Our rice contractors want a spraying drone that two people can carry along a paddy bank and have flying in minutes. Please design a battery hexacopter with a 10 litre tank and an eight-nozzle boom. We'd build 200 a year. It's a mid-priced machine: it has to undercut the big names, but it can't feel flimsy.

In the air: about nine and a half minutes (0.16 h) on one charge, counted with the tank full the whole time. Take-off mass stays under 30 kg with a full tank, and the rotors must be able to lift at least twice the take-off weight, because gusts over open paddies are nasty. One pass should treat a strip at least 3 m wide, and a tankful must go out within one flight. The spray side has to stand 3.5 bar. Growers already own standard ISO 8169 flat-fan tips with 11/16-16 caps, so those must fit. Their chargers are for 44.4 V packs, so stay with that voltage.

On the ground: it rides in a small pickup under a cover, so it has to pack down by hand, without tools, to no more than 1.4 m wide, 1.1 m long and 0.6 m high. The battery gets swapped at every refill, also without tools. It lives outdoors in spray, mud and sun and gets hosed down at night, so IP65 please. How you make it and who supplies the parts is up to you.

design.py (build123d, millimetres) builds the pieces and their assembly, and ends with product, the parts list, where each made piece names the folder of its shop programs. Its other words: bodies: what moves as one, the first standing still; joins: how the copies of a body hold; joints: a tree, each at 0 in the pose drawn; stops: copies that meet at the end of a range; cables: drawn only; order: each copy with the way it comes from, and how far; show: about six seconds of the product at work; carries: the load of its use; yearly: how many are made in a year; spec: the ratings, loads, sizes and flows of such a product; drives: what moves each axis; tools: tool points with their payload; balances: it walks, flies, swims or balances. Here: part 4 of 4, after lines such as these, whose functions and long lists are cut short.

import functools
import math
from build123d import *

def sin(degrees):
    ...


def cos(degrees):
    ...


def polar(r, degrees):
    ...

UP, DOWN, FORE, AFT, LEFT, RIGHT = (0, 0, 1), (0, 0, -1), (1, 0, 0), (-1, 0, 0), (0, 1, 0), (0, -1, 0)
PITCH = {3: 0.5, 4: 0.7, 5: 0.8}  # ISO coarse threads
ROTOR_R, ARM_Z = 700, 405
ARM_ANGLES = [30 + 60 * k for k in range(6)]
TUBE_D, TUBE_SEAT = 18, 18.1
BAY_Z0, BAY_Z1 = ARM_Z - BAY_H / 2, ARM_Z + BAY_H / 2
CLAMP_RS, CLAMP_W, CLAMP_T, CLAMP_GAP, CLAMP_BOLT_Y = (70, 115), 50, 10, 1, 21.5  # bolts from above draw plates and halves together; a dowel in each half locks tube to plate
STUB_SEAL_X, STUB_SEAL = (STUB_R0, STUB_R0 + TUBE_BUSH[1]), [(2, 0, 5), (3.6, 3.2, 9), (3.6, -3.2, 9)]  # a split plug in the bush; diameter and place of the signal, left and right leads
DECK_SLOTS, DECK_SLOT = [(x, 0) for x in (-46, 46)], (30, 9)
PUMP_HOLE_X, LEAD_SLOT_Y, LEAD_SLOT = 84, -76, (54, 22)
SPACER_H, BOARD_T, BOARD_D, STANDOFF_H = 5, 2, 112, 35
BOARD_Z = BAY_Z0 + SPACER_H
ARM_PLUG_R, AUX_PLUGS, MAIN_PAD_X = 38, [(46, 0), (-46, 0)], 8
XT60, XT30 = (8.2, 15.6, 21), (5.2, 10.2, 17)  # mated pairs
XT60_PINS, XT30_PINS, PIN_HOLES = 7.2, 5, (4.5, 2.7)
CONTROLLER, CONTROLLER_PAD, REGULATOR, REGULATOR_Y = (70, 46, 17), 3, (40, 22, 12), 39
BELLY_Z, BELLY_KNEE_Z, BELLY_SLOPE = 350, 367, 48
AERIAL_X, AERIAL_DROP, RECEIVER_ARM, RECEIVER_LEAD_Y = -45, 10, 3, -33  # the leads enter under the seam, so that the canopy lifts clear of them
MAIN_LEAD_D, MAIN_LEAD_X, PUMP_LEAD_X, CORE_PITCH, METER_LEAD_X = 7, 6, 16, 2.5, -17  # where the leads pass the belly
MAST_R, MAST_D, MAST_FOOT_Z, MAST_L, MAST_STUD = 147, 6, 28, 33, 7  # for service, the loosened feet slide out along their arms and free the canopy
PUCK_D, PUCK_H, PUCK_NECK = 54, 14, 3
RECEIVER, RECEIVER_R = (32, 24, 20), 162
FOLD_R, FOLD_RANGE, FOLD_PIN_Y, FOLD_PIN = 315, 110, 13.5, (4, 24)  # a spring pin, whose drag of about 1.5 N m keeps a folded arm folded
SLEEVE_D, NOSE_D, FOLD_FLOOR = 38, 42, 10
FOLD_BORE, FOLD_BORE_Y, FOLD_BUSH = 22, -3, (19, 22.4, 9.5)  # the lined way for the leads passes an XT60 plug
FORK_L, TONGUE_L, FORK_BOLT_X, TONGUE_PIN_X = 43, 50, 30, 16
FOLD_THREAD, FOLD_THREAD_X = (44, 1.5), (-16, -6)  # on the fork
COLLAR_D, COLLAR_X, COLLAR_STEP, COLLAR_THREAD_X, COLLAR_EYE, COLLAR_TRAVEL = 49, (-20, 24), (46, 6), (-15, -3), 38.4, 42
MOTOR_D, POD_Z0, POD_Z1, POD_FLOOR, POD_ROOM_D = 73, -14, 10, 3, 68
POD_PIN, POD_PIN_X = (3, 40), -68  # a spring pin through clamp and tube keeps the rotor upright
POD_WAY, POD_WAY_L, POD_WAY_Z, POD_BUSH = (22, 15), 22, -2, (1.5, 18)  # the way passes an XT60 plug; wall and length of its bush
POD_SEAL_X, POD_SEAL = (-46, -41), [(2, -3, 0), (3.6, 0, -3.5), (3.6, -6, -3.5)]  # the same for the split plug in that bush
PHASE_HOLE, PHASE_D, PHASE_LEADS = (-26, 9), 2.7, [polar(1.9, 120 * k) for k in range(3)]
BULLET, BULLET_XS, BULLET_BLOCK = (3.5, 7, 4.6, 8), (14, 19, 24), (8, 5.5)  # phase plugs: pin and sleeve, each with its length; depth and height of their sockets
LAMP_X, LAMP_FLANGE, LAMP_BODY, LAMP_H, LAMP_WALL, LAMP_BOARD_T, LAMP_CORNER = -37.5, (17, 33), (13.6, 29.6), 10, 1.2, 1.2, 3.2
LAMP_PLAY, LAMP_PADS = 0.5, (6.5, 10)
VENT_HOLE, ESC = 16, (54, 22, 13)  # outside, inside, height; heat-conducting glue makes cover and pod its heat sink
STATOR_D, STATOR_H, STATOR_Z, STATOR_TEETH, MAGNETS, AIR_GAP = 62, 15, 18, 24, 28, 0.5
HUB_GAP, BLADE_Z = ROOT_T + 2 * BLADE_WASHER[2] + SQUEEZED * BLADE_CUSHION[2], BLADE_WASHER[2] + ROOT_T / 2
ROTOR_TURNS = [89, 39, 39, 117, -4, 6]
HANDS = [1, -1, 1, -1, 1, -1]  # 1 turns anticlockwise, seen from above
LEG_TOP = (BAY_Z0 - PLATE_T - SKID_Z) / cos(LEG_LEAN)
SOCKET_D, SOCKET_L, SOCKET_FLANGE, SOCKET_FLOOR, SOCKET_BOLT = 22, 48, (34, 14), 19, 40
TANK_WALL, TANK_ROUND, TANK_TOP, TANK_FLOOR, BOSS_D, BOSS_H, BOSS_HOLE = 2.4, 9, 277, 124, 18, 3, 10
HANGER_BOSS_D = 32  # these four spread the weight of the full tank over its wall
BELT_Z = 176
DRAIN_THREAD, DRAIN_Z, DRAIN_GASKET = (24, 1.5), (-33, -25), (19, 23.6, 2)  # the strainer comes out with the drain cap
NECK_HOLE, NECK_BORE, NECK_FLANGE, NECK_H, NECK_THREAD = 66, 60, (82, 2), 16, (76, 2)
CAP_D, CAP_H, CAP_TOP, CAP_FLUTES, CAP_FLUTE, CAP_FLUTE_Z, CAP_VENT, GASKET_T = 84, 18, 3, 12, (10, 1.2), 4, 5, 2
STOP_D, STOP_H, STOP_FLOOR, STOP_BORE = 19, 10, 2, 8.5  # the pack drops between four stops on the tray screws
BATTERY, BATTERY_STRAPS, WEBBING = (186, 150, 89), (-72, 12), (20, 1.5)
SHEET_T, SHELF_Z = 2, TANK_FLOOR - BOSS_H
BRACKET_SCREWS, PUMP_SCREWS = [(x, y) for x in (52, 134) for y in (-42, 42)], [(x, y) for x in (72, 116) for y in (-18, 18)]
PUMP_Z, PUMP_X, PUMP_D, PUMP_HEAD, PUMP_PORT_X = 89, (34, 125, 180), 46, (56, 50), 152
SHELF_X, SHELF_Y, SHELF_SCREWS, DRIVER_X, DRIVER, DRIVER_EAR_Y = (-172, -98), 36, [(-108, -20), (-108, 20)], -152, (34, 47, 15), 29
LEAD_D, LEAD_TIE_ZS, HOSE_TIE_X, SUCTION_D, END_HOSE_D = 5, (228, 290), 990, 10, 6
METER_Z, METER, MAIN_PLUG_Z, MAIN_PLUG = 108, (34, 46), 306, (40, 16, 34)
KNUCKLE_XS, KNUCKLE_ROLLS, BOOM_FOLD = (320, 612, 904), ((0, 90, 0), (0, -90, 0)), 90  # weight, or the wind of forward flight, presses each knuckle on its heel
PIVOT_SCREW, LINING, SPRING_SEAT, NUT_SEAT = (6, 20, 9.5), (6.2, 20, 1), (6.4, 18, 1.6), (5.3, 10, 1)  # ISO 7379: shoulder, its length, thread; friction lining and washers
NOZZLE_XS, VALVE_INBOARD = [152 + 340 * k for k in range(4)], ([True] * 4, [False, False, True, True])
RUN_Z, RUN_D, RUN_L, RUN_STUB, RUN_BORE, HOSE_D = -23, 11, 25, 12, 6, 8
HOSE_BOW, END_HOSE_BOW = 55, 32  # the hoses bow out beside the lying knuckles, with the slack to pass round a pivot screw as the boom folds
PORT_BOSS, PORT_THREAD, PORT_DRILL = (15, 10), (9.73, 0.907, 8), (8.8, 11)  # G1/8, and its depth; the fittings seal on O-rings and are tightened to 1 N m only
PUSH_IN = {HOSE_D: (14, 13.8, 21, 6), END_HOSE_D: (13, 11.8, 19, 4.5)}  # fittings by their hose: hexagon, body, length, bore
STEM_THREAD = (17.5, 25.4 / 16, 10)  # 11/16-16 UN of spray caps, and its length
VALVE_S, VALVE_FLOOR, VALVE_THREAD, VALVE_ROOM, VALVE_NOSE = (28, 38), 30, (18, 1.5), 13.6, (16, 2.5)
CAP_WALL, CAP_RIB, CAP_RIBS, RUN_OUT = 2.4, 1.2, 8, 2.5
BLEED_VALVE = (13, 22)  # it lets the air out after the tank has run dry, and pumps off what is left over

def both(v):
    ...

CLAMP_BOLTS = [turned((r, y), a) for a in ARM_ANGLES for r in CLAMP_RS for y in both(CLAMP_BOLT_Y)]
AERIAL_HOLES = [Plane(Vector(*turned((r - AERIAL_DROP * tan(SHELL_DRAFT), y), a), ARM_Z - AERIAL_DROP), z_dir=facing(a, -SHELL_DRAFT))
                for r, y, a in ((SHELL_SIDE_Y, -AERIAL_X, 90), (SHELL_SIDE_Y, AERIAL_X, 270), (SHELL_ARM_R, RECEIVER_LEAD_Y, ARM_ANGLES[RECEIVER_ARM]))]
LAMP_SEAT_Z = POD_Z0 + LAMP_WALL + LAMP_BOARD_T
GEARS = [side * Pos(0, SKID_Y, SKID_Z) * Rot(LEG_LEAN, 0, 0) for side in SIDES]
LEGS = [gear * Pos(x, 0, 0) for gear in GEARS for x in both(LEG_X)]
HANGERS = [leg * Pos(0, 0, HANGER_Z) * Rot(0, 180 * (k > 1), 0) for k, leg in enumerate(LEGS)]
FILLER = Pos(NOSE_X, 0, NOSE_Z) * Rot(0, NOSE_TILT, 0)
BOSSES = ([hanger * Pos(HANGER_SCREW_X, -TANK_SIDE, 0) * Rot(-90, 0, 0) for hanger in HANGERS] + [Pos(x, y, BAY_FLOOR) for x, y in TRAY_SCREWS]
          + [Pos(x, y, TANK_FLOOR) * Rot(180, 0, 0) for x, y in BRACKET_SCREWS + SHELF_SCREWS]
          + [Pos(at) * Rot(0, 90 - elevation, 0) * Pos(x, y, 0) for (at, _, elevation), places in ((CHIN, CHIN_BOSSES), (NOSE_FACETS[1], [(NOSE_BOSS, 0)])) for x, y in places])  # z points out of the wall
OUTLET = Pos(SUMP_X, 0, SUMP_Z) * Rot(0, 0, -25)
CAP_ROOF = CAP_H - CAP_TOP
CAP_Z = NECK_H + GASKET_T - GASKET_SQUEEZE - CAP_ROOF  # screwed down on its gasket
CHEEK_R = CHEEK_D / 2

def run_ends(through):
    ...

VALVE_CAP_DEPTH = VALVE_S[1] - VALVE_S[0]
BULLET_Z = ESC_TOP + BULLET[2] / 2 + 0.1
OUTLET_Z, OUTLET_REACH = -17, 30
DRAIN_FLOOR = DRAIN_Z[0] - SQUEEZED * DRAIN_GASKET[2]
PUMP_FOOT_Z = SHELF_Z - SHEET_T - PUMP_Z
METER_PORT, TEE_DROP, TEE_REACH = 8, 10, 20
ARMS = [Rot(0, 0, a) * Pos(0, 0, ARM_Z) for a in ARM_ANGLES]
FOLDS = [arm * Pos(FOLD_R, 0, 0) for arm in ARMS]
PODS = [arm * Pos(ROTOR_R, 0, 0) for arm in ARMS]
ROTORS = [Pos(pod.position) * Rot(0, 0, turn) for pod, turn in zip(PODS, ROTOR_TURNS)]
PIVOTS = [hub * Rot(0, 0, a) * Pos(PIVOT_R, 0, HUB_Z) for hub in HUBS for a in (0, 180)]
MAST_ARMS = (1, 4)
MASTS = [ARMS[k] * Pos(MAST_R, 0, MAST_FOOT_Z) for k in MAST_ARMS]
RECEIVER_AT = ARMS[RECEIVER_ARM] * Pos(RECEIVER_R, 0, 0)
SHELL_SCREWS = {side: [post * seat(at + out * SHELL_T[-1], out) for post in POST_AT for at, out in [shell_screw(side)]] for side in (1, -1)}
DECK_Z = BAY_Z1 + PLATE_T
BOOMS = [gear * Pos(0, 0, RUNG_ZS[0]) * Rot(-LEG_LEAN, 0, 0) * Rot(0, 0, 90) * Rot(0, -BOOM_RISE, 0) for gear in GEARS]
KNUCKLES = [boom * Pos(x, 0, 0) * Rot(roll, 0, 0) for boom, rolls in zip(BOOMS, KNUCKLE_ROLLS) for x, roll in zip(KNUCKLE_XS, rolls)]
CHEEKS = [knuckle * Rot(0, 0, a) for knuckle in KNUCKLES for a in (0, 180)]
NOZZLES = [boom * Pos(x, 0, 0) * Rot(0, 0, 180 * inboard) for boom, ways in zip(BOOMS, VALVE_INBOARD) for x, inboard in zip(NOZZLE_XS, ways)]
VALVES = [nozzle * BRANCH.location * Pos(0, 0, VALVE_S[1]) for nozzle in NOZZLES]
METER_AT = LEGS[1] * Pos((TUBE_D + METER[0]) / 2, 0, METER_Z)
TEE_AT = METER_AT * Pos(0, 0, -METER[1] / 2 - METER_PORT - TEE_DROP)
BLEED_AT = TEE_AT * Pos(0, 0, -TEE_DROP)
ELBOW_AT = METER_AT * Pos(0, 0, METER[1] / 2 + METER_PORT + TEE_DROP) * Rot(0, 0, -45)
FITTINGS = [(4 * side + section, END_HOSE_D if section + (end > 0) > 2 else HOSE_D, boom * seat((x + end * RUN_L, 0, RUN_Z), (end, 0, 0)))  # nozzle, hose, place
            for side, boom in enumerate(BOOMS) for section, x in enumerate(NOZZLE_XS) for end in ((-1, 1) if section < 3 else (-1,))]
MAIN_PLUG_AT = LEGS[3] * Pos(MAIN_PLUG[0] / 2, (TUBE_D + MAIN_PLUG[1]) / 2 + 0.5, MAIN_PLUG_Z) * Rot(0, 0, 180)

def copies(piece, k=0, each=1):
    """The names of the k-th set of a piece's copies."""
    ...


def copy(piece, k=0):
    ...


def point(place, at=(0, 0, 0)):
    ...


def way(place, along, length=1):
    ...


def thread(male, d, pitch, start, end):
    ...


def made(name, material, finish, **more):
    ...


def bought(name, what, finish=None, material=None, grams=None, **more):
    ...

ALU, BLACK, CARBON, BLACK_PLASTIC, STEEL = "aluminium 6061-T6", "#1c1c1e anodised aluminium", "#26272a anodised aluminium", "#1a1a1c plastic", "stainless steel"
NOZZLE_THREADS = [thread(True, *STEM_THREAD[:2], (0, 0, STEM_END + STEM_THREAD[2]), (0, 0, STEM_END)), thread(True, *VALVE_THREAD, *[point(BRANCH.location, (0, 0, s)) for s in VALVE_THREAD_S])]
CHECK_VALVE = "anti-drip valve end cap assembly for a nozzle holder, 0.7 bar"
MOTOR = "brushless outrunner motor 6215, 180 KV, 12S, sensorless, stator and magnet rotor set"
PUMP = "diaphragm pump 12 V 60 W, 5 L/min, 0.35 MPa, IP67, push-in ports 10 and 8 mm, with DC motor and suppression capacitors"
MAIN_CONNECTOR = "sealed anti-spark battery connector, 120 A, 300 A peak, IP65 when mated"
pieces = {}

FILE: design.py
for entry in [
    *[made(name, ALU, CARBON) for name in ("Bottom plate", "Top plate", "Stub tube", "Arm tube", "Leg", "Skid", "Rung", "Inner boom tube", "Middle boom tube", "Outer boom tube")],
    *[made(name, ALU, BLACK) for name in ("Root clamp", "Shell post", "Leg pillar", "Fold tongue", "Motor pod", "Pod cover", "Motor base", "Motor bell", "Propeller hub", "Hub strap", "Leg socket", "Skid tee",
                                          "Mast foot", "Tank hanger", "Boom root", "Boom knuckle", "Battery stop")],
    made("Fold fork", ALU, BLACK, threads=[thread(True, *FOLD_THREAD, *[(x, 0, 0) for x in FOLD_THREAD_X[::-1]])]),
    made("Lock collar", "aluminium 7075-T6", BLACK, threads=[thread(False, *FOLD_THREAD, *[(x, 0, 0) for x in COLLAR_THREAD_X])]),
    made("Antenna mast", ALU, BLACK, threads=[thread(True, 5, 0.8, (0, 0, MAST_L + 2), (0, 0, MAST_L + MAST_STUD))]),  # with thread lock
    *[made(name, "phenolic laminate", BLACK_PLASTIC) for name in ("Deck", "Battery tray")],
    *[made(name, "ASA", "#161618 plastic") for name in ("Canopy", "Lower shell")],
    made("Power board", "FR4", "green"), made("Lamp board", "FR4", "green"), made("Controller pad", "foam", "grey foam"),
    made("Arm grommet", "rubber EPDM", "black rubber"), made("Lamp lens", "PC", "#3fd070 plastic"), made("Motor shaft", "stainless steel 420", STEEL),
    *[made(f"Propeller blade {hand}", "PA6-GF30", "#2a2a28 plastic") for hand in ("CCW", "CW")],
    made("Blade bush", "stainless steel 304", STEEL), *[made(name, ALU, "aluminium") for name in ("Leg plug", "Bearing spacer")],
    made("Skid sleeve", "foam", "#3a3836 foam"), made("Tank", "HDPE", "#efe9dc plastic"),
    made("Filler neck", "HDPE", "#efe9dc plastic", threads=[thread(True, *NECK_THREAD, (0, 0, NECK_FLANGE[1] + 3), (0, 0, NECK_H))]),
    made("Filler cap", "PP", BLACK_PLASTIC, threads=[thread(False, *NECK_THREAD, (0, 0, 0), (0, 0, CAP_ROOF - 4.15))]),
    made("Cap gasket", "rubber FKM", "black rubber"), *[made(name, "aluminium 5052-H32", CARBON) for name in ("Pump bracket", "Driver shelf")],
    *[bought(name, f"clamp-on spray nozzle holder with diaphragm valve branch, {kind}, for tube 18, G1/8 ports, 11/16-16 outlet, 10 bar", BLACK_PLASTIC, "acetal", grams,
             threads=NOZZLE_THREADS + [thread(False, *PORT_THREAD[:2], (side * RUN_L, 0, RUN_Z), (side * (RUN_L - PORT_THREAD[2]), 0, RUN_Z)) for side in run_ends(through)])
      for name, kind, through, grams in (("Nozzle body", "through", True, 24), ("End nozzle body", "end", False, 22))],
    bought("Nozzle cap", "spray tip retaining cap 11/16-16", "#0c8f62 plastic", "acetal", 4.5, threads=[thread(False, *STEM_THREAD[:2], (0, 0, 0), (0, 0, STEM_THREAD[2]))]),
    bought("Valve cap", CHECK_VALVE, BLACK_PLASTIC, "acetal", 4.5, threads=[thread(False, *VALVE_THREAD, (0, 0, 0), (0, 0, VALVE_CAP_DEPTH - RUN_OUT))]),
    bought("Valve plunger", CHECK_VALVE, "white plastic", "acetal", 0.2), bought("Valve spring", CHECK_VALVE, STEEL, "stainless steel 304", 0.3),
    bought("Valve diaphragm", "anti-drip valve diaphragm 16 x 1", "black rubber", "rubber FKM", 0.4),
    *[bought(name, size, STEEL) for size, names in {
        "ISO4762 M3x45": ["Fork bolt"], "ISO4762 M3x30": ["Leg bolt", "Boom bolt"], "ISO4762 M3x50": ["Root bolt, thread lock"], "CLINCH M3": ["Clinch nut"], "ISO4762 M3x14": ["Hub screw, thread lock", "Clip screw"],
        "ISO4762 M3x10": ["Mast foot screw, thread lock", "Pod screw, thread lock", "Tee screw, thread lock", "Hanger screw, thread lock"],
        "ISO4762 M4x12": ["Tank screw, thread lock", "Socket screw, thread lock"],
        "ISO7380 M3x8": ["Post screw, thread lock", "Deck screw, thread lock", "Cover screw, thread lock"], "ISO7380 M3x10": ["Strap screw, thread lock", "Shell screw, nylon patch", "Driver screw"],
        "ISO7380 M3x16": ["Board screw, thread lock"], "ISO7380 M4x8": ["Pump screw, thread lock"], "ISO7380 M4x10": ["Motor screw, thread lock", "Bracket screw, thread lock"], "ISO7380 M4x12": ["Tray screw, thread lock"], "ISO7380 M4x25": ["Rung screw, thread lock"],
        "ISO7380 M5x22": ["Blade bolt, thread lock"], "ISO7089 M5": ["Knuckle washer"], "ISO10511 M3": ["Fork nut", "Leg nut", "Boom nut", "Clip nut", "Driver nut"], "ISO7040 M5": ["Knuckle nut"],
        "ISO4026 M4x6": ["Root set screw, thread lock"], "ISO2338 4x8": ["Root dowel", "Tongue pin"], "ISO2338 3x22": ["Tee pin"]}.items() for name in names],
    bought("Friction washer", "ptfe washer M10, 10.5 x 18 x 1", "white plastic", "PTFE", 0.4), bought("Rubber washer", "rubber washer M10, 10.5 x 18 x 1.5", "black rubber", "rubber EPDM", 0.3),
    bought("Fold pin", "slotted spring pin ISO 8752 4 x 24, heavy duty, stainless", STEEL, "stainless spring steel 301", 1.4),
    bought("Pod pin", "slotted spring pin ISO 8752 3 x 40, heavy duty, stainless", STEEL, "stainless spring steel 301", 1.3),
    bought("Lock ring", "ORING 41x2", "black rubber", "rubber EPDM"),
    bought("Knuckle screw", "shoulder screw 6 x 20, M5, ISO 7379, A2", STEEL, "stainless steel 304", 8.2, threads=[thread(True, 5, PITCH[5], (0, 0, -2.4), (0, 0, -PIVOT_SCREW[2]))]),
    bought("Knuckle disc springs", "disc spring DIN 2093 A, 12.5 x 6.2 x 0.7, stainless, stack of 6: 3 nested pairs, free 5.1, 1300 N at 4.4", STEEL, "stainless spring steel 301", 3.1),
    bought("Knuckle thrust washer", "large washer ISO 7093 M6, 6.4 x 18 x 1.6", STEEL, "stainless steel 304", 2.8),
    bought("Knuckle friction washer", "friction washer 6.2 x 20 x 1, moulded lining", "#3a342c plastic", "phenolic laminate", 0.5),
    bought("Phase plug", "bullet plug 3.5 mm, 60 A, with coloured sleeve", BLACK_PLASTIC, "brass", 1),
    *[bought(f"{name} seam seal", "H-section edge strip for 2 mm panels, cut to length", "black rubber", "rubber EPDM", 1.5) for name in ("End", "Side")],
    *[bought(f"Window seal {hand}", "polyurethane sealant, black, UV-stable", "black rubber", "polyurethane rubber", 0.9) for hand in "AB"],
    bought("Bearing inner ring", "BEARING 6900"), bought("Bearing outer ring", "BEARING 6900"),
    bought("Shaft shim", "shim ring 10 x 16 x 0.5, steel, DIN 988", "steel", "steel", 0.5),
    bought("Shaft circlip", "shaft circlip DIN 471 10 x 1, groove 9.6 x 1.1", "blackened spring steel", "spring steel", 0.4),
    bought("Motor stator", MOTOR, "copper", "electrical steel and copper", 190), bought("Magnet rotor", MOTOR, "steel", "steel and neodymium magnets", 85),
    bought("Speed controller", "potted field-oriented motor driver (ESC) 12S 80 A, with 5 V lamp output", BLACK_PLASTIC, "epoxy", 55),
    *[bought(name, "breather hole plug, 16 mm hole, domed, IP67", "black rubber", "rubber EPDM", 2) for name in ("Vent plug", "Belly vent")],
    bought("Shell washer", "sealing washer M3, 3 x 6.5 x 1, rubber", "black rubber", "rubber EPDM", 0.1),
    bought("Board spacer", "hexagon standoff M3 x 5, female-female, 5.5 across flats, aluminium", "aluminium", "aluminium", 0.3, threads=[thread(False, 3, 0.5, (0, 0, 0), (0, 0, SPACER_H))]),
    bought("Deck standoff", "hexagon standoff M3 x 35, female-female, 5.5 across flats, aluminium", "aluminium", "aluminium", 2.2,
           threads=[thread(False, 3, 0.5, (0, 0, 0), (0, 0, 9)), thread(False, 3, 0.5, (0, 0, STANDOFF_H), (0, 0, STANDOFF_H - 9))]),
    bought("Arm plug", "XT60 plug and socket, mated, 60 A", "#e6b41e plastic", "nylon", 7), bought("Auxiliary plug", "XT30 plug and socket, mated, 30 A", "#e6b41e plastic", "nylon", 2),
    bought("Flight controller", "agricultural flight controller 5 V 3 W with gyroscopes, accelerometers and barometer", "#55575a plastic", "ABS", 85),
    bought("Regulator", "power module 12S to 5 V 3 A, with fuse and voltage sensing", BLACK_PLASTIC, "ABS", 30),
    bought("GNSS antenna", "GNSS and compass antenna puck 54 mm, 5 V", "white plastic", "ASA", 40, threads=[thread(False, 5, 0.8, (0, 0, 0), (0, 0, MAST_STUD + 1))]),
    bought("Radio receiver", "radio receiver 2.4 GHz, 5 V, IP65", BLACK_PLASTIC, "ASA", 18),
    *[bought(name, f"cable tie 3.6 x {length}, nylon, 180 N", finish, "pa66", 0.7, flexible=True) for name, length, finish in (
        ("Receiver tie", 200, "black nylon"), ("Sleeve tie", 140, "natural white nylon"), ("Meter tie", 200, "natural white nylon"), ("Lead tie", 140, "natural white nylon"), ("Hose tie", 140, "natural white nylon"))],
    bought("Skid cap", "tube end cap for tube d 18", "black rubber", "rubber EPDM", 2.5),
    bought("Boom plug", "tube end plug for tube 18 x 1", "black rubber", "rubber EPDM", 2),
    bought("Lead grommet", "oval membrane cable grommet for a slot of 54 x 22", "black rubber", "rubber EPDM", 4.5),
    *[bought(name, what, "black rubber", "rubber EPDM", grams) for name, what, grams in (
        ("Cable bush", "oval cable grommet sleeve for a slot of 22 x 15", 1.9), ("Phase bush", "split cable grommet sleeve for a hole of 9, 3 x 2.7", 0.2), ("Tube bush", "cable grommet sleeve with rim, for tube 35 x 1.5", 2.3),
        ("Fold bush", "cable grommet sleeve for a hole of 22", 1.2),
        ("Stub seal", "split cable seal plug 27 x 5, punched for two leads of 3.6 and one of 2", 3.4), ("Pod seal", "split oval cable seal plug 19 x 12 x 5, punched for two leads of 3.6 and one of 2", 1.1),
        ("Main grommet", "rubber grommet for a 30 mm hole, 30 x 24, 2 mm panel", 4.2), ("Pump lead grommet", "rubber grommet for a 16 mm hole, 16 x 12, 2 mm panel", 1.4),
        ("Aerial grommet", "split rubber grommet for an 8 mm hole, 8 x 2.5, 2 mm panel", 0.4), ("Battery pad", "self-adhesive anti-slip rubber strip 170 x 12 x 2", 5))],
    bought("Vent valve", "push-in duckbill vent valve for a hole of 5", "black rubber", "rubber FKM", 0.4),
    *[bought(name, f"spin-weld HDPE boss {d} mm with blind M4 insert", "#efe9dc plastic", "HDPE", grams, threads=[thread(False, 4, 0.7, (0, 0, BOSS_H), (0, 0, -6))])
      for name, d, grams in (("Tank boss", BOSS_D, 3), ("Hanger boss", HANGER_BOSS_D, 4.5))],
    bought("Tank outlet", "spin-weld HDPE sump outlet with drain, 10 mm push-in", "white plastic", "HDPE", 10, threads=[thread(True, *DRAIN_THREAD, *[(0, 0, z) for z in DRAIN_Z[::-1]])]),
    bought("Drain cap", "drain cap M24 x 1.5 with 50 mesh strainer", "white plastic", "PP", 4.5, threads=[thread(False, *DRAIN_THREAD, (0, 0, DRAIN_Z[1] - 1), (0, 0, DRAIN_FLOOR))]),
    bought("Drain gasket", "flat sealing ring 19 x 23.6 x 2", "black rubber", "rubber FKM", 0.6), bought("Filler basket", "filler basket strainer for a 60 mm neck, 20 mesh", "white plastic", "PP", 9),
    bought("Bleed valve", "push-in shut-off valve with stem, 6 mm", "white plastic", "acetal", 7),
    bought("Battery", "lithium polymer battery 12S 44.4 V 16 Ah (710 Wh), 25C, cased to IP65, with protection board and thermistor", "#e4e0da plastic", "PC", 4000),
    bought("Battery strap", "hook-and-loop battery strap 20 x 550", "black webbing", "webbing", 10, flexible=True),
    bought("Main socket", MAIN_CONNECTOR + ", socket with leg band", BLACK_PLASTIC, "nylon", 25), bought("Battery plug", MAIN_CONNECTOR + ", plug", BLACK_PLASTIC, "nylon", 18),
    bought("Pump", PUMP, BLACK_PLASTIC, "nylon and steel", 340, threads=[thread(False, 4, 0.7, (x, y, PUMP_FOOT_Z), (x, y, PUMP_FOOT_Z - 8)) for x, y in PUMP_SCREWS]),
    bought("Pump rotor", PUMP, "steel", "steel and copper", 110),
    bought("Pump driver", "potted step-down pump motor driver, 15-60 V in, 12 V 6 A out, with empty-tank signal", BLACK_PLASTIC, "epoxy", 50),
    bought("Flow meter", "turbine flow sensor 0.3-6 L/min, 5 V, 8 mm push-in", "#4a4636 plastic", "nylon", 40),
    bought("Hose tee", "push-in tee with stem, 8 mm, and a 6 mm side port", "white plastic", "acetal", 7), bought("Hose elbow", "push-in elbow with stem, 8 mm", BLACK_PLASTIC, "acetal", 4),
    *[bought(name, f"push-in pneumatic fitting G1/8, {hose} mm tube, straight, 10 bar", "#26272a nickel", "brass", grams, threads=[thread(True, *PORT_THREAD[:2], (0, 0, 0), (0, 0, -6))])
      for name, hose, grams in (("Hose fitting", HOSE_D, 16.7), ("End hose fitting", END_HOSE_D, 14.4))],
    bought("Tip screen", "nozzle strainer 50 mesh with gasket", "#3060c0 plastic", "PP", 2), bought("Spray tip", "flat-fan spray tip 110-01, 0.4 L/min at 3 bar", "#0c8f62 plastic", "acetal", 1.2),
]:
    pieces.update(entry)

bodies, joins, joints, stops, drives, cables, order = {"frame": ["Bottom plate-1"]}, [], [], [], [], [], []


def blades(k):
    return copies("Propeller blade CCW" if HANDS[k] > 0 else "Propeller blade CW", k // 2, 2)


def parked(k, fold_blades=True):
    """The joint values that set rotor k square to its arm, and lay its blades back along the arm."""
    k %= 6
    pose = {f"rotor {k + 1}": (ARM_ANGLES[k] + 90 - ROTOR_TURNS[k]) % 360}
    return pose | {f"blade {k + 1}a": BLADE_FOLD, f"blade {k + 1}b": -BLADE_FOLD} if fold_blades else pose


BLADE_FOLD, BLADE_SWING = 90, 120  # a blade swings until it meets a hub screw
COLLAR_TURN = 360 * COLLAR_TRAVEL / FOLD_THREAD[1]  # the collar leaves its thread after six turns and slides the rest of the way
ROTOR_RPM = 6500  # the motor's own limit; the propeller takes 1.35 N m for 44 N at 3,660 rpm, and the peak torque for 97 N at 5,450


def room_to_fold(k):
    """Arms fold one after another round the body: the next one stands half folded first."""
    ahead = (k + 1) % 6 + 1
    return parked(k) | parked(k + 1) | parked(k + 2, False) | {f"collar {ahead}": COLLAR_TURN, f"fold {ahead}": 60, f"collar {k + 1}": COLLAR_TURN}


for k, (fold, pod, rotor) in enumerate(zip(FOLDS, PODS, ROTORS)):
    n, one = k + 1, functools.partial(copy, k=k)
    bodies[f"arm {n}"] = [*map(one, ("Fold tongue", "Arm tube", "Motor pod", "Pod pin", "Cable bush", "Pod seal", "Phase bush", "Pod cover", "Vent plug", "Speed controller", "Lamp lens", "Lamp board", "Motor base", "Motor stator")),
                          *copies("Pod screw, thread lock", k, 4), *copies("Cover screw, thread lock", k, 3), *copies("Motor screw, thread lock", k, 4), *copies("Bearing outer ring", k, 2),
                          *copies("Tongue pin", k, 2), *copies("Phase plug", k, 3), copy("Fold bush", 2 * k + 1)]
    bodies[f"collar {n}"] = [one("Lock collar")]
    bodies[f"rotor {n}"] = [*map(one, ("Motor shaft", "Bearing spacer", "Shaft circlip", "Motor bell", "Magnet rotor", "Propeller hub", "Hub strap")), *copies("Bearing inner ring", k, 2), *copies("Shaft shim", k, 2),
                            *copies("Hub screw, thread lock", k, 4), *copies("Strap screw, thread lock", k, 2), *copies("Blade bolt, thread lock", k, 2), *copies("Blade bush", k, 2), *copies("Friction washer", k, 4),
                            *copies("Rubber washer", k, 2)]
    joints += [{"name": f"fold {n}", "type": "hinge", "on": "frame", "moves": f"arm {n}", "at": point(fold, (0, FOLD_PIN_Y, 0)), "axis": UP, "range": [0, FOLD_RANGE],
                "after": room_to_fold(k), "holds_by": [one("Fold pin"), one("Fold tongue")]},
               {"name": f"collar {n}", "type": "screw", "on": f"arm {n}", "moves": f"collar {n}", "at": point(fold), "axis": way(fold, FORE), "pitch": FOLD_THREAD[1], "range": [0, COLLAR_TURN], "comes_out": True},
               {"name": f"rotor {n}", "type": "hinge", "on": f"arm {n}", "moves": f"rotor {n}", "at": point(rotor, (0, 0, STATOR_Z)), "axis": UP}]
    stops += [{"joint": f"fold {n}", "at": at, "between": [one("Fold tongue"), one("Fold fork")]} for at in (0, FOLD_RANGE)]
    drives.append({"joint": f"rotor {n}", "by": [one("Motor stator"), one("Magnet rotor")], "rated": 1.4, "peak": 3, "speed": ROTOR_RPM * 6})
    for j, side in enumerate("ab"):
        bodies[f"blade {n}{side}"] = [blades(k)[j]]
        joints.append({"name": f"blade {n}{side}", "type": "hinge", "on": f"rotor {n}", "moves": f"blade {n}{side}", "at": point(PIVOTS[2 * k + j], (0, 0, BLADE_Z)), "axis": UP,
                       "range": list(both(BLADE_SWING)), "holds_by": [copy("Friction washer", 4 * k + 2 * j + 1), blades(k)[j]]})
    joins += [[copy("Root dowel", j), copy("Root clamp", j), "press"] for j in (2 * k, 2 * k + 1, 2 * k + 12, 2 * k + 13)]  # the root bolts squeeze the stub tube between these halves
    joins += [[bush, one(half), "press"] for bush, half in zip(copies("Fold bush", k, 2), ("Fold fork", "Fold tongue"))] + [[pin, one("Fold tongue"), "press"] for pin in copies("Tongue pin", k, 2)]
    joins += [[plug, one("Speed controller"), "press"] for plug in copies("Phase plug", k, 3)]
    joins += [[one("Fold fork"), one("Stub tube"), "glue"], [one("Fold tongue"), one("Arm tube"), "glue"], [one("Fold pin"), one("Fold fork"), "press"], [one("Pod pin"), one("Motor pod"), "press"],
              [one("Arm grommet"), one("Stub tube"), "press"], [one("Motor pod"), one("Arm tube"), "clamp"], [one("Motor stator"), one("Motor base"), "glue"], [one("Magnet rotor"), one("Motor bell"), "glue"],
              [one("Motor shaft"), one("Motor bell"), "press"], [one("Speed controller"), one("Pod cover"), "glue"], [one("Vent plug"), one("Pod cover"), "snap"],
              [one("Shaft circlip"), one("Motor shaft"), "snap"], [one("Cable bush"), one("Motor pod"), "press"], [one("Phase bush"), one("Motor pod"), "press"], [one("Tube bush"), one("Stub tube"), "press"],
              [one("Stub seal"), one("Tube bush"), "press"], [one("Pod seal"), one("Cable bush"), "press"],
              [one("Lamp lens"), one("Pod cover"), "glue"], [one("Lamp board"), one("Lamp lens"), "glue"]]
    joins += [[ring_, one("Motor base"), "glue"] for ring_ in copies("Bearing outer ring", k, 2)]  # the shaft slides through the inner rings and their spacer, between its shims

joins += [[plug, "Power board-1", "solder"] for plug in copies("Arm plug", 0, 6) + copies("Auxiliary plug", 0, 2)]  # the socket of each pair is soldered, and its plug pulls out
joins += [["Controller pad-1", "Deck-1", "glue"], ["Flight controller-1", "Controller pad-1", "glue"], ["Regulator-1", "Deck-1", "glue"],
          ["Receiver tie-1", "Radio receiver-1", "tie"], ["Receiver tie-1", copy("Stub tube", RECEIVER_ARM), "tie"]]
joins += [[copy("Mast foot", j), copy("Stub tube", k), "clamp"] for j, k in enumerate(MAST_ARMS)] + [[copy("Antenna mast", j), copy("Mast foot", j), "glue"] for j in range(2)]
for k in range(4):
    skid_name = copy("Skid", k // 2)
    joins += [[copy("Skid tee", k), copy("Leg", k), "clamp"], [copy("Tee pin", k), copy("Skid tee", k), "press"], [copy("Tank hanger", k), copy("Leg", k), "clamp"], [copy("Leg plug", k), copy("Leg", k), "glue"],
              [copy("Skid sleeve", k), skid_name, "press"], [copy("Skid cap", k), skid_name, "press"], *[[tie_, copy("Skid sleeve", k), "tie"] for tie_ in copies("Sleeve tie", k, 3)]]
BOSS_NAMES, WINDOW_SEALS = copies("Hanger boss", 0, 4) + copies("Tank boss", 0, len(BOSSES) - 4), copies("Window seal A", 0, 2) + copies("Window seal B", 0, 2)
SEAM_SEALS = copies("End seam seal", 0, 2) + copies("Side seam seal", 0, 4)
joins += [[name, "Bottom plate-1", "press"] for name in copies("Clinch nut", 0, len(CLAMP_BOLTS))]
joins += [[copy(f"Window seal {'AB'[k % 2]}", k // 2), copy("Leg socket", k), "glue"] for k in range(4)]
joins += [[name, "Lower shell-1", "glue"] for name in SEAM_SEALS + WINDOW_SEALS] + [[name, "Lower shell-1", "snap"] for name in copies("Aerial grommet", 0, 3) + ["Belly vent-1"]]
joins += [[name, "Tank-1", "weld"] for name in BOSS_NAMES + ["Tank outlet-1", "Filler neck-1"]] + [["Filler basket-1", "Filler neck-1", "rests"]]
joins += [[name, other, "tie"] for name in copies("Battery strap", 0, 2) for other in ("Battery-1", "Battery tray-1")]  # closed by hook and loop
joins += [[name, other, "tie"] for name in copies("Meter tie", 0, 2) for other in ("Flow meter-1", "Leg-2")] + [[name, "Leg-3", "tie"] for name in copies("Lead tie", 0, 2)]
joins += [["Lead grommet-1", "Lower shell-1", "snap"], ["Main grommet-1", "Bottom plate-1", "snap"], ["Pump lead grommet-1", "Bottom plate-1", "snap"], ["Vent valve-1", "Filler cap-1", "snap"]]
joins += [[name, "Battery tray-1", "glue"] for name in copies("Battery pad", 0, 2)]
joins += [["Main socket-1", "Leg-4", "clamp"]]  # strapped to the leg
joins += [["Battery plug-1", "Main socket-1", "press"]]  # plugged in, and held by its sprung contacts
joins += [[name, "Flow meter-1", "press"] for name in ("Hose tee-1", "Hose elbow-1")] + [["Bleed valve-1", "Hose tee-1", "press"]]  # stems in push-in collets

bodies["filler cap"], bodies["pump rotor"] = ["Filler cap-1", "Cap gasket-1", "Vent valve-1"], ["Pump rotor-1"]
joints += [{"name": "filler cap", "type": "screw", "on": "frame", "moves": "filler cap", "at": point(FILLER), "axis": way(FILLER, UP), "pitch": NECK_THREAD[1], "range": [0, 2520], "comes_out": True},
           {"name": "pump", "type": "hinge", "on": "frame", "moves": "pump rotor", "at": [PUMP_X[1], 0, PUMP_Z], "axis": FORE}]
drives.append({"joint": "pump", "by": ["Pump-1", "Pump rotor-1"], "rated": 0.12, "peak": 0.3, "speed": 3500 * 6})


def nozzle_body_name(k):
    return copy("End nozzle body", k // 4) if k % 4 == 3 else copy("Nozzle body", k // 4 * 3 + k % 4)


def fittings_on(k):
    """The names and places of nozzle k's fittings."""
    return [(copy(name, n), place) for name, d in (("Hose fitting", HOSE_D), ("End hose fitting", END_HOSE_D)) for n, (on, _, place) in enumerate(f for f in FITTINGS if f[1] == d) if on == k]


def boom_tube_name(side, section):
    return [copy("Inner boom tube", side), *copies("Middle boom tube", side, 2), copy("Outer boom tube", side)][section]


KNUCKLE_PIVOT = ("Knuckle friction washer", "Knuckle thrust washer", "Knuckle disc springs", "Knuckle screw", "Knuckle washer", "Knuckle nut")


def boom_body(side, section):
    return f"{('left', 'right')[side]} boom {section}" if section else "frame"


for side in range(2):
    for section in range(4):  # each length of boom carries one nozzle
        k = 4 * side + section
        names = [boom_tube_name(side, section), nozzle_body_name(k), *[copy(p, k) for p in ("Clip screw", "Clip nut", "Tip screen", "Spray tip", "Nozzle cap", "Valve diaphragm", "Valve plunger", "Valve spring", "Valve cap")]]
        names += [copy(p, 6 * side + h) for h in (2 * section - 1, 2 * section) if 0 <= h < 6 for p in ("Boom knuckle", "Boom bolt", "Boom nut")]
        names += [copy(p, 3 * side + section) for p in KNUCKLE_PIVOT] if section < 3 else [copy("Hose tie", side), copy("Boom plug", side)]
        bodies.setdefault(boom_body(side, section), []).extend(names + [name for name, _ in fittings_on(k)])
        joins += [[nozzle_body_name(k), boom_tube_name(side, section), "clamp"]]
        if section:
            j, name = 3 * side + section - 1, boom_body(side, section)
            above = MAST_ARMS[side]  # the arm over this boom folds first
            joints.append({"name": name, "type": "hinge", "on": boom_body(side, section - 1), "moves": name, "at": point(KNUCKLES[j]), "axis": way(KNUCKLES[j], RIGHT), "range": [0, BOOM_FOLD],
                           "holds_by": [copy("Knuckle friction washer", j), copy("Boom knuckle", 2 * j + 1)], **({"after": room_to_fold(above) | {f"fold {above + 1}": FOLD_RANGE}} if section == 1 else {})})
            stops += [{"joint": name, "at": at, "between": copies("Boom knuckle", j, 2)} for at in (0, BOOM_FOLD)]
    joins += [[copy("Hose tie", side), boom_tube_name(side, 3), "tie"], [copy("Boom plug", side), boom_tube_name(side, 3), "press"]]

# Supply rails
#   44.4 V, 83 A in hover with a full tank and 285 A for seconds: battery, anti-spark connector (the only hard cut-off), power board.
#   44.4 V, 13.5 A each, 47 A peak: power board, XT60, a pair of leads through each arm, speed controller; three bullet plugs and phases on to its motor, and 5 V to its lamp board.
#     As in aircraft of this kind the motor rails have no fuse: each speed controller limits its own current.
#   44.4 V, 1.8 A: power board, 4 A fuse, XT30, pump driver; 12 V, 6 A from it to the pump.
#   44.4 V, 0.4 A: power board, 1 A fuse, XT30, regulator; 5 V, 3 A to the flight controller, and from it to both antennas, the receiver and the flow meter.
#   Signals from the flight controller: one pulse lead to each speed controller and one to the pump driver. The stop is the remote's motor cut.
HERE, RED, DARK, GREY, YELLOW, CORD = Location(), "red rubber", "black rubber", "grey rubber", "#e8c060 plastic", "#f08878 fabric"


def via(place, at, along, body="frame"):
    return [body, point(place, at), way(place, along)]


def cable(d, finish, *through):
    cables.append({"d": d, "finish": finish, "through": list(through)})


BOARD_TOP, SOCKETS_Z = BOARD_Z + BOARD_T, DECK_Z + CONTROLLER_PAD + 9


def from_controller(end, y):
    """Out of a socket at the controller's front (1) or rear (-1), and down through the deck."""
    return [via(HERE, (end * (CONTROLLER[0] / 2 - 3), y, SOCKETS_Z), (end, 0, 0)), via(HERE, (end * DECK_SLOTS[1][0], y, BAY_Z1 + 1), DOWN)]


def coil(arm, y, z, start=128, r=9, pitch=60):
    """Two loose turns in the stub tube, which give twice the length that the fold takes."""
    return [via(arm, (start + pitch * a / 360, y + r * cos(a), z + r * sin(a)), (pitch / (2 * math.pi), -r * sin(a), r * cos(a))) for a in range(0, 721, 90)]


for k, (arm, fold, pod) in enumerate(zip(ARMS, FOLDS, PODS)):
    body = f"arm {k + 1}"
    along_arm = lambda y, z, n: [*[via(arm, (x, *STUB_SEAL[n][1:]), FORE) for x in STUB_SEAL_X], via(arm, (CLAMP_RS[1] - 8, y, z), FORE), *coil(arm, y, z), via(fold, (-FORK_BOLT_X, y + FOLD_BORE_Y, z - 7), FORE),
                              via(fold, (-FOLD_FLOOR / 2, y + FOLD_BORE_Y, z - 2), FORE), via(fold, (TONGUE_PIN_X, y + FOLD_BORE_Y, z - 2), FORE, body), via(pod, (POD_PIN_X, y - 7.5, z + POD_WAY_Z), FORE, body),
                              *[via(pod, (x, *POD_SEAL[n][1:]), FORE, body) for x in POD_SEAL_X], via(pod, (-math.sqrt((ESC[0] / 2) ** 2 - (y - 2.5) ** 2), y - 2.5, z + POD_WAY_Z - 3.5), FORE, body)]
    for side, finish in ((1, RED), (-1, DARK)):
        cable(3.6, finish, via(arm, (ARM_PLUG_R, side * XT60_PINS / 2, BOARD_TOP + XT60[2] - ARM_Z), (0.5, 0, 1)), via(arm, (ARM_PLUG_R + 9, side * 3.2, 12.5), FORE), *along_arm(side * 2, 0, side))
    end, y = (1 if cos(ARM_ANGLES[k]) > 0.1 or k == 1 else -1), {0: 5, 1: 10, 2: 5, 3: -5, 4: -10, 5: -5}[k]
    over = [via(arm, (34, -16, 16), (0.6, 1, -0.2))] if k in MAST_ARMS else []
    cable(2, GREY, *from_controller(end, y), *over, *along_arm(0, 2.4, 0))
    for r, (x, y) in zip(BULLET_XS, PHASE_LEADS[:1] + PHASE_LEADS[:0:-1]):  # half a turn of slack lets the cover drop, so that fingers reach the plugs and a driver the motor screws
        loop = [via(pod, (*polar(r + 2, a), BULLET_Z), (-sin(a), cos(a), 0), body) for a in (90, 135)]
        cable(PHASE_D, DARK, via(pod, (r, BULLET[3], BULLET_Z), LEFT, body), *loop, *[via(pod, (PHASE_HOLE[0] + x, y, z), UP, body) for z in (POD_Z1 - POD_FLOOR, STATOR_Z - 2.5)])
    for y, finish in ((LAMP_PADS[1], RED), (-LAMP_PADS[1], DARK)):
        cable(1, finish, via(pod, (-math.sqrt((ESC[0] / 2) ** 2 - y * y), y, -7), AFT, body), via(pod, (LAMP_X + LAMP_PADS[0], y, LAMP_SEAT_Z), DOWN, body))

for side, finish in ((1, RED), (-1, DARK)):
    cable(MAIN_LEAD_D, finish, via(HERE, (-BATTERY[0] / 2, -40 + 5 * side, 300), AFT), via(HERE, (-150 - 5 * side, -75, 302), RIGHT), via(MAIN_PLUG_AT, (-MAIN_PLUG[0], 0, 8 * side), FORE))
    cable(MAIN_LEAD_D, finish, via(MAIN_PLUG_AT, (MAIN_PLUG[0], 0, 8 * side), FORE), via(HERE, (2 - MAIN_LEAD_X * side, LEAD_SLOT_Y - 22, 326), (0, 1, 0.4)), via(HERE, (-MAIN_LEAD_X * side, LEAD_SLOT_Y, BELLY_Z + 1), (0, 0.2, 1)),
          via(HERE, (-MAIN_PAD_X * side, -52, 368), (0, 1, -0.2)), via(HERE, (-MAIN_PAD_X * side, -22, 360), LEFT), *[via(HERE, (-MAIN_PAD_X * side, 0, z), UP) for z in (BAY_Z0 - 4, BOARD_Z)])
    cable(2, finish, via(HERE, (AUX_PLUGS[1][0], side * XT30_PINS / 2, BOARD_TOP + XT30[2]), UP), via(HERE, (DECK_SLOTS[0][0] - 1.5 * side, 12, BAY_Z1 + 1), UP),
          via(HERE, (-40, REGULATOR_Y - 8 + 3 * side, DECK_Z + 7), (1, 1, 0)), via(HERE, (-REGULATOR[0] / 2, REGULATOR_Y + 3 * side, DECK_Z + 6), FORE))
    cable(2.5, finish, via(HERE, (DRIVER_X + DRIVER[0] / 2, 14 + 3 * side, SHELF_Z - 11), FORE), via(HERE, (-40, 54 + 3 * side, 96), FORE), via(HERE, (8, 42 + 3 * side, 88), (1, -0.6, 0)), via(HERE, (PUMP_X[0], 12, PUMP_Z + 4 * side), FORE))
cable(2.5, GREY, via(HERE, (REGULATOR[0] / 2, REGULATOR_Y, DECK_Z + 6), FORE), via(HERE, (48, 27, SOCKETS_Z - 2), RIGHT), via(HERE, (CONTROLLER[0] / 2 - 3, 15, SOCKETS_Z), AFT))


def down_to_belly(x):
    """From the front of the centre bay through the bottom plate and out of the lower shell."""
    return [via(HERE, (PUMP_HOLE_X, x - PUMP_LEAD_X + 1.5, BAY_Z0 - 1), DOWN), via(HERE, (55, -36 - x / 2, 364), (-1, -1, 0)), via(HERE, (x, LEAD_SLOT_Y, BELLY_Z + 1), DOWN)]


def to_pump_driver(n):
    """Core n of three, down the front right leg."""
    beside = (TUBE_D / 2 + LEAD_D / 2 + 1.2 * cos(120 * n), 1.2 * sin(120 * n))
    return [*down_to_belly(PUMP_LEAD_X + CORE_PITCH * n), *[via(LEGS[2], (*beside, z), DOWN) for z in LEAD_TIE_ZS[::-1]], via(LEGS[2], (32 + 2 * n, 0, 160), DOWN),
            via(HERE, (-10, -120, 112 + 2 * n), (-0.7, 0.7, -0.2)), via(HERE, (DRIVER_X + DRIVER[0] / 2, -14 + 3 * n, SHELF_Z - 11), AFT)]


for side in (1, -1):
    cable(2.2, DARK, via(HERE, (AUX_PLUGS[0][0], side * XT30_PINS / 2, BOARD_TOP + XT30[2]), (1, 0, 1)), via(HERE, (70, 1.5 + 2.5 * side, 410), (1, 0, -0.8)), *to_pump_driver(side))
cable(2, DARK, *from_controller(1, 13), via(HERE, (64, 6, 419), (1, -0.2, -0.5)), *to_pump_driver(0))
cable(2, GREY, *from_controller(1, 0), via(HERE, (64, -3, 419), (1, 0, -0.5)), via(HERE, (PUMP_HOLE_X, -3.5, BAY_Z0 - 1), DOWN), via(HERE, (20, -8, 354), (-1, 0, 0)), via(HERE, (-18, -55, 360), RIGHT), via(HERE, (METER_LEAD_X, LEAD_SLOT_Y, BELLY_Z + 1), DOWN),
      via(HERE, (-14, -58, 343), (0.3, 1, 0.2)), via(HERE, (22, 0, 345), (0.3, 1, 0)), via(HERE, (36, 80, 343), (0, 1, -0.3)), via(LEGS[1], (-14, 0, 280), DOWN), via(LEGS[1], (-16, 0, 180), DOWN), via(LEGS[1], (0, 16, 150), (1, 0, -0.6)), via(METER_AT, (-4, 11, METER[1] / 2), DOWN))
for side, mast_at, hole in zip((1, -1), MASTS, AERIAL_HOLES):
    top = mast_at.position.Z + MAST_L
    cable(2.5, DARK, via(HERE, (-PUCK_D / 2, side * MAST_R, top + PUCK_NECK + PUCK_H / 2), (-1, 0, -1)), via(HERE, (-20, side * MAST_R, top - 3), (1, 0, -0.3)), via(HERE, (-6, side * MAST_R, top - 18), DOWN),
          via(HERE, (-32, side * (MAST_R + 4), 418), (-1, 0, -1.2)), *[via(hole.location, (0, 0, z), DOWN) for z in (2, -4)], via(HERE, (-33, side * 100, 404), (0, -side, 0.4)),
          via(HERE, (*polar(72, side * 120), 419), (0, -side, 0)),
          via(HERE, (-44, side * 28, 420), (0, -side, 0)), via(HERE, (DECK_SLOTS[0][0] + 2, side * 9, BAY_Z1 + 1), UP), via(HERE, (3 - CONTROLLER[0] / 2, side * 14, SOCKETS_Z), FORE))
cable(2.5, DARK, via(RECEIVER_AT, (0, -RECEIVER[1] / 2, -26), RIGHT), *[via(AERIAL_HOLES[2].location, (0, 0, z), DOWN) for z in (2, -4, -30)],
      via(HERE, (-66, 0, 413), (1, 0.2, 0.4)), *[[b, p, [-v for v in d]] for b, p, d in from_controller(-1, 0)[::-1]])

# Hoses: sump, pump, flow meter, tee, and on through the four nozzles of each boom
PUMP_PORT_Y = PUMP_HEAD[0] / 2 + 12
cable(SUCTION_D, YELLOW, via(OUTLET, (OUTLET_REACH, 0, OUTLET_Z), FORE), via(HERE, (85, -58, 76), (1, -0.7, 0.15)), via(HERE, (128, -82, 86), FORE), via(HERE, (PUMP_PORT_X, -PUMP_PORT_Y, PUMP_Z), LEFT))
cable(HOSE_D, YELLOW, via(HERE, (PUMP_PORT_X, PUMP_PORT_Y, PUMP_Z), LEFT), via(HERE, (142, 110, 110), (-0.4, 1, 0.6)), via(ELBOW_AT, (TEE_REACH, 0, 0), AFT))
into = lambda side, section, hose=HOSE_D: via(BOOMS[side], (NOZZLE_XS[section] - RUN_L - PUSH_IN[hose][2], 0, RUN_Z), FORE, boom_body(side, section))
cable(HOSE_D, YELLOW, via(TEE_AT, (0, TEE_REACH, 0), LEFT), via(BOOMS[0], (62, -45, -10), (0.4, 1, -0.3)), into(0, 0))
cable(HOSE_D, YELLOW, via(TEE_AT, (0, -TEE_REACH, 0), RIGHT), via(HERE, (20, 90, 76), (-1, -1, 0)), via(HERE, (-42, -10, 70), (0, -1, -0.1)), via(HERE, (-10, -130, 50), (0.3, -1, -0.2)),
      via(HERE, (20, -215, 42), (0, -1, 0.1)), into(1, 0))
cable(END_HOSE_D, YELLOW, via(BLEED_AT, (0, 0, -BLEED_VALVE[1]), DOWN), via(BLEED_AT, (-4, -22, -42), (-0.3, -1, -0.3)), via(BLEED_AT, (-20, -56, -40), (-0.5, -1, 0.1)))  # bleed hose

cable(1.5, DARK, via(FILLER, (-11, 0, CAP_Z + CAP_H + 1), (-1, 0, 1), "filler cap"), via(HERE, (165, 22, 322), (-1, 0.6, 0)), via(HERE, (120, 90, 300), (-1, 0.8, 0)), via(LEGS[1], (TUBE_D / 2, 0, 310), AFT))  # the cap's tether
PAST_KNUCKLES = [[(0, -HOSE_BOW, -18)], [(40, 0, -48)], [(30, -END_HOSE_BOW, -42), (HOSE_TIE_X - KNUCKLE_XS[2], 0, -(TUBE_D + END_HOSE_D) / 2)]]  # beside each pivot or on its line, so that folding pulls no hose
for side, boom in enumerate(BOOMS):
    for section, knuckle_x in enumerate(KNUCKLE_XS):
        inner, outer, hose = boom_body(side, section), boom_body(side, section + 1), END_HOSE_D if section == 2 else HOSE_D
        start = via(boom, (NOZZLE_XS[section] + RUN_L + PUSH_IN[hose][2], 0, RUN_Z), FORE, inner)
        middle = [via(boom, (knuckle_x + x, y, z), FORE, outer) for x, y, z in PAST_KNUCKLES[section]]
        cable(hose, "black plastic" if section == 2 else YELLOW, start, *middle, into(side, section + 1, hose))
    for leg_at in LEGS[2 * side:2 * side + 2]:  # cord stays, tied behind the bolts of the leg sockets and of the first knuckle
        top, foot = point(leg_at, (0, SOCKET_D / 2 + 1.5, LEG_TOP - SOCKET_BOLT + 4)), point(boom, (KNUCKLE_XS[0] - 16, 0, CHEEK_R + 1.5))
        line = [b - a for a, b in zip(top, foot)]
        cable(3, CORD, ["frame", top, line], ["frame", foot, line])


# Order of assembly
def put(names, place=HERE, start=UP, travel=60, **more):
    return {"put": [names] if isinstance(names, str) else list(names), "from": way(place, start), "travel": travel, **more}


def first(name):
    return {"put": [name]}


def tied(names):
    return {"put": [names] if isinstance(names, str) else list(names), "in_place": "tied"}


def group(name, steps, *how, **more):
    return [{"group": name, "steps": steps}, put("@" + name, *how, **more)]


order += [first("Bottom plate-1"), put(copies("Clinch nut", 0, len(CLAMP_BOLTS)), HERE, DOWN), put(["Main grommet-1", "Pump lead grommet-1"]), put(copies("Shell post", 0, 4)), put(copies("Post screw, thread lock", 0, 4), HERE, DOWN)]
order += [put(copies("Board spacer", 0, 4)), put(copies("Board screw, thread lock", 0, 4), HERE, DOWN),
          *group("board", [first("Power board-1"), put(copies("Arm plug", 0, 6) + copies("Auxiliary plug", 0, 2))]), put(copies("Deck standoff", 0, 4))]
for k in range(4):
    order += [put(copy("Leg socket", k), HERE, DOWN), put(copy("Leg pillar", k)), put(copies("Socket screw, thread lock", k, 4))]
for k, arm in enumerate(ARMS):
    steps = [first(copy("Stub tube", k)), put(copy("Tube bush", k), arm, AFT, 15), put(copy("Arm grommet", k), arm, FORE, 200)]
    if k in MAST_ARMS:
        j = MAST_ARMS.index(k)
        steps += [put(copy("Mast foot", j), arm, FORE, 200)]
    steps += [put(copy("Fold fork", k), arm, FORE), put(copy("Fork bolt", k), arm, RIGHT), put(copy("Fork nut", k), arm, LEFT), put(copy("Fold bush", 2 * k), arm, FORE, 20), put(copy("Lock ring", k), arm, FORE, 30)]
    halves = lambda j: [first(copy("Root clamp", j)), put(copy("Root dowel", j), HERE, UP if j >= 12 else DOWN, 15)]
    order += [step for j in (2 * k, 2 * k + 1) for step in group(f"clamp {j + 1}", halves(j))] + group(f"stub {k + 1}", steps)
    order += [step for j in (2 * k + 12, 2 * k + 13) for step in group(f"clamp {j + 1}", halves(j))]
shell_screws = lambda side: [put(copy(name, k + 4 * (side > 0)), place) for k, place in enumerate(SHELL_SCREWS[side]) for name in ("Shell washer", "Shell screw, nylon patch")]
belly_steps = [first("Lower shell-1"), put(["Lead grommet-1", "Belly vent-1"], HERE, DOWN, 20), *[put(copy("Aerial grommet", k), hole.location, UP, 12) for k, hole in enumerate(AERIAL_HOLES)], put(SEAM_SEALS, travel=12)]
order += [put("Top plate-1"), put(copies("Root bolt, thread lock", 0, len(CLAMP_BOLTS))), put(copies("Post screw, thread lock", 1, 4)), *group("belly", belly_steps, HERE, DOWN, 90), *shell_screws(-1),
          {"put": WINDOW_SEALS, "in_place": "poured"}]
order += [put("Radio receiver-1", HERE, DOWN), tied("Receiver tie-1")]
for side, gear in enumerate(GEARS):
    a, b = 2 * side, 2 * side + 1
    rungs = [first(copy("Boom root", side)), put(copies("Rung", side, 2), gear, FORE, 100), put(copies("Root set screw, thread lock", side, 2), BOOMS[side], AFT)]
    skids = [first(copy("Skid", side))]
    for k, end in ((a, AFT), (b, FORE)):
        skids += [put(copy("Skid tee", k), gear, end, 240), put(copy("Tee pin", k), gear, LEFT), put(copy("Skid sleeve", k), gear, end, 200), put(copy("Skid cap", k), gear, end), tied(copies("Sleeve tie", k, 3))]
    steps = rungs
    for k, end in ((a, AFT), (b, FORE)):
        steps += [*group(f"leg {k + 1}", [first(copy("Leg", k)), put(copy("Leg plug", k), gear, DOWN, 80)], gear, end), put(copies("Rung screw, thread lock", k, 2), gear, end)]
    steps += [*group(f"skid {side + 1}", skids, gear, DOWN), put(copies("Tee screw, thread lock", side, 4), gear, LEFT), put(copies("Tank hanger", side, 2), gear, UP, 200)]
    steps += [put(copies("Hanger screw, thread lock", k, 2), HANGERS[k], FORE, 20) for k in (a, b)] + [put("Main socket-1", gear, UP, 100)] * side
    order += group(f"gear {side + 1}", steps, gear, DOWN)
    order += [step for k, end, other in ((a, AFT, FORE), (b, FORE, AFT)) for step in (put(copy("Leg bolt", k), gear, end, 40), put(copy("Leg nut", k), gear, other, 15))]
tank_steps = [first("Tank-1"), *[put(name, place, UP, 20) for name, place in zip(BOSS_NAMES, BOSSES)], put("Tank outlet-1", HERE, DOWN), put("Filler neck-1", FILLER), put("Filler basket-1", FILLER),
              *group("drain", [first("Drain cap-1"), put("Drain gasket-1")], HERE, DOWN), put("Battery tray-1"), put(copies("Battery stop", 0, 4)), put(copies("Tray screw, thread lock", 0, 4)), put(copies("Battery pad", 0, 2)),
              *group("pump", [{"put": ["Pump-1", "Pump rotor-1"]}, put("Pump bracket-1"), put(copies("Pump screw, thread lock", 0, 4))], HERE, DOWN),
              *group("driver", [first("Driver shelf-1"), put("Pump driver-1", HERE, DOWN), put(copies("Driver screw", 0, 2)), put(copies("Driver nut", 0, 2), HERE, DOWN)], HERE, DOWN),
              put(copies("Bracket screw, thread lock", 0, 6), HERE, DOWN)]
order += group("tank", tank_steps, HERE, FORE, 450) + [put(copy("Tank screw, thread lock", k), place, LEFT) for k, place in enumerate(HANGERS)]
order += group("cap", [first("Filler cap-1"), put("Cap gasket-1", FILLER, DOWN), put("Vent valve-1", FILLER, UP, 20)], FILLER, UP, 30)
order += [put("Flow meter-1", HERE, FORE), tied(copies("Meter tie", 0, 2)), *group("tee", [first("Hose tee-1"), put("Bleed valve-1", TEE_AT, DOWN, 12)], TEE_AT, DOWN, 14), put("Hose elbow-1", ELBOW_AT, UP, 14), tied(copies("Lead tie", 0, 2))]
for side, boom in enumerate(BOOMS):
    for section in range(4):
        k, j = 4 * side + section, 3 * side + section
        nozzle = [first(nozzle_body_name(k)), *[put(copy(p, k), NOZZLES[k], DOWN, 40) for p in ("Tip screen", "Spray tip", "Nozzle cap")],
                  put(copy("Valve diaphragm", k), VALVES[k], UP, 30), put([copy(p, k) for p in ("Valve plunger", "Valve spring", "Valve cap")], VALVES[k], UP, 30), *[put(name, place, UP, 15) for name, place in fittings_on(k)]]
        bolted = lambda h, place: [put(copy("Boom bolt", h), place, UP, 40), put(copy("Boom nut", h), place, DOWN, 12)]
        steps = [first(boom_tube_name(side, section)), *group(f"nozzle {k + 1}", nozzle, boom, FORE, 200), put(copy("Clip screw", k), NOZZLES[k], RIGHT, 20), put(copy("Clip nut", k), NOZZLES[k], LEFT, 12)]
        if section:
            steps += [put(copy("Boom knuckle", 2 * j - 1), boom, AFT), *bolted(2 * j - 1, CHEEKS[2 * j - 1])]
        if section < 3:
            steps += [put(copy("Boom knuckle", 2 * j), boom, FORE), *bolted(2 * j, CHEEKS[2 * j])]
        if section:
            pivot = [put(copy(name, j - 1), KNUCKLES[j - 1], LEFT if n < 4 else RIGHT, 35) for n, name in enumerate(KNUCKLE_PIVOT)]
            order += pivot[:1] + group(boom_body(side, section), steps, KNUCKLES[j - 1], LEFT) + pivot[1:]
        else:
            order += group(f"boom root {side + 1}", steps, boom, FORE) + bolted(12 + side, boom)
    order += [tied(copy("Hose tie", side)), put(copy("Boom plug", side), boom, FORE, 20)]
for k, arm in enumerate(ARMS):
    one = functools.partial(copy, k=k)
    bearing = lambda j: [copy("Bearing outer ring", 2 * k + j), copy("Bearing inner ring", 2 * k + j)]
    rotor_steps = [first(one("Motor bell")), put(one("Motor shaft")), put(one("Magnet rotor"), HERE, DOWN), put(copy("Shaft shim", 2 * k + 1), HERE, DOWN)]
    cover_steps = [first(one("Pod cover")), put(one("Vent plug"), HERE, DOWN), put(one("Speed controller")), put(copies("Phase plug", k, 3), arm, LEFT, 10), put(one("Lamp lens")), put(one("Lamp board"))]
    drive_steps = [first(one("Motor base")), put(bearing(0), HERE, DOWN), put(one("Bearing spacer")), put(bearing(1)), put(one("Motor stator")), *group(f"bell {k + 1}", rotor_steps), put(copy("Shaft shim", 2 * k), HERE, DOWN),
                   put(one("Shaft circlip"), HERE, DOWN), put(one("Motor pod"), HERE, DOWN), put(one("Cable bush"), arm, AFT), put(one("Phase bush"), HERE, DOWN),
                   put(copies("Motor screw, thread lock", k, 4), HERE, DOWN),
                   *group(f"cover {k + 1}", cover_steps, HERE, DOWN), put(copies("Cover screw, thread lock", k, 3), HERE, DOWN), put(one("Pod seal"), arm, AFT)]
    tongue_steps = [first(one("Arm tube")), put(one("Fold tongue"), arm, AFT), put(copy("Tongue pin", 2 * k)), put(copy("Tongue pin", 2 * k + 1), HERE, DOWN), put(copy("Fold bush", 2 * k + 1), arm, AFT, 20)]
    order += [*group(f"outer arm {k + 1}", tongue_steps, arm, FORE), put(one("Fold pin")), put(one("Lock collar"), arm, FORE, 380),
              *group(f"drive {k + 1}", drive_steps, arm, FORE), put(one("Pod pin")), put(copies("Pod screw, thread lock", k, 4))]
# Each drive's leads are drawn through its arm, plugs and all, as it goes on. Everything is plugged in through the top plate's opening before the deck and the canopy close it.
# The antennas hang on their leads meanwhile.
order += [put(copy("Stub seal", k), arm, AFT, 12) for k, arm in enumerate(ARMS)]
order += [put("Deck-1"), put(copies("Deck screw, thread lock", 0, 4)), put(["Controller pad-1", "Regulator-1"]), put("Flight controller-1"), put("Canopy-1", travel=90), *shell_screws(1)]
for j, k in enumerate(MAST_ARMS):
    order += [put(copy("Mast foot screw, thread lock", j), ARMS[k], LEFT), *group(f"mast {j + 1}", [first(copy("GNSS antenna", j)), put(copy("Antenna mast", j), HERE, DOWN)])]
for k in range(6):
    washers = copies("Friction washer", k, 4)
    order += [put(copy("Propeller hub", k)), put(copies("Hub screw, thread lock", k, 4)), put(copies("Blade bush", k, 2)), put(washers[::2]), put(blades(k)), put(washers[1::2]),
              put(copies("Rubber washer", k, 2)), put(copy("Hub strap", k)), put(copies("Strap screw, thread lock", k, 2)), put(copies("Blade bolt, thread lock", k, 2))]
order += [{"put": ["Battery-1"], "path": [[0, 0, STOP_H - 1], [-320, 0, 0]]}, tied(copies("Battery strap", 0, 2)), put("Battery plug-1", HERE, AFT, 30)]

spin = lambda turns: {f"rotor {k + 1}": 360 * turns * hand for k, hand in enumerate(HANDS)}
park = {name: value + (360 * 12 * HANDS[int(name[-1]) - 1] if name.startswith("rotor") else 0) for k in range(6) for name, value in parked(k).items()}
product = {
    "name": "Agricultural spraying hexacopter drone, 10 L, with an eight-nozzle boom",
    "yearly": 200,
    "pieces": pieces, "bodies": bodies, "joins": joins, "joints": joints, "stops": stops, "drives": drives, "cables": cables, "order": order,
    "balances": True,
    "tools": [{"on": "Tank-1", "at": [0, 0, BELT_Z], "payload_kg": 10}],
    "carries": [{"on": ["Tank-1"], "newtons": 100}],
    "show": [{"move": spin(2), "seconds": 1}, {"light": True, "seconds": 0.2}, {"move": spin(12) | {"pump": 3600}, "seconds": 2.5, "steady": True},
             {"move": {name: value for name, value in park.items() if name.startswith("rotor")}, "seconds": 0.5},
             {"move": {name: value for name, value in park.items() if name.startswith("blade")} | {f"collar {k + 1}": COLLAR_TURN for k in range(6)}, "seconds": 1},
             {"move": {f"fold {k + 1}": FOLD_RANGE for k in range(6)}, "seconds": 1.5}],
    # IP65: seam, leg windows, lead entries, arm passages and pods are sealed, and the boards varnished; the motor bells are open, over varnished windings, and the GNSS antennas and flow meter have no stated rating.
    "spec": {"grams": 16600, "volts": 44.4, "watts": 3700, "run_hours": 0.16, "ip": 65, "use": "outdoor, wet",
             "loads": [{"on": "Propeller hub-1", "newtons": 97, "way": UP}, {"in": "Nozzle body-1", "bar": 3.5}],
             "flows": [{"of": "water", "bar": 0, "in": point(FILLER, (0, 0, 8)), "out": point(OUTLET, (OUTLET_REACH - 2, 0, OUTLET_Z)), "bore": 5},
                       {"of": "water", "bar": 3.5, "in": point(NOZZLES[0], (-RUN_L - 4, 0, RUN_Z)), "out": point(NOZZLES[0], (RUN_L + 4, 0, RUN_Z)), "bore": 5}]},
}
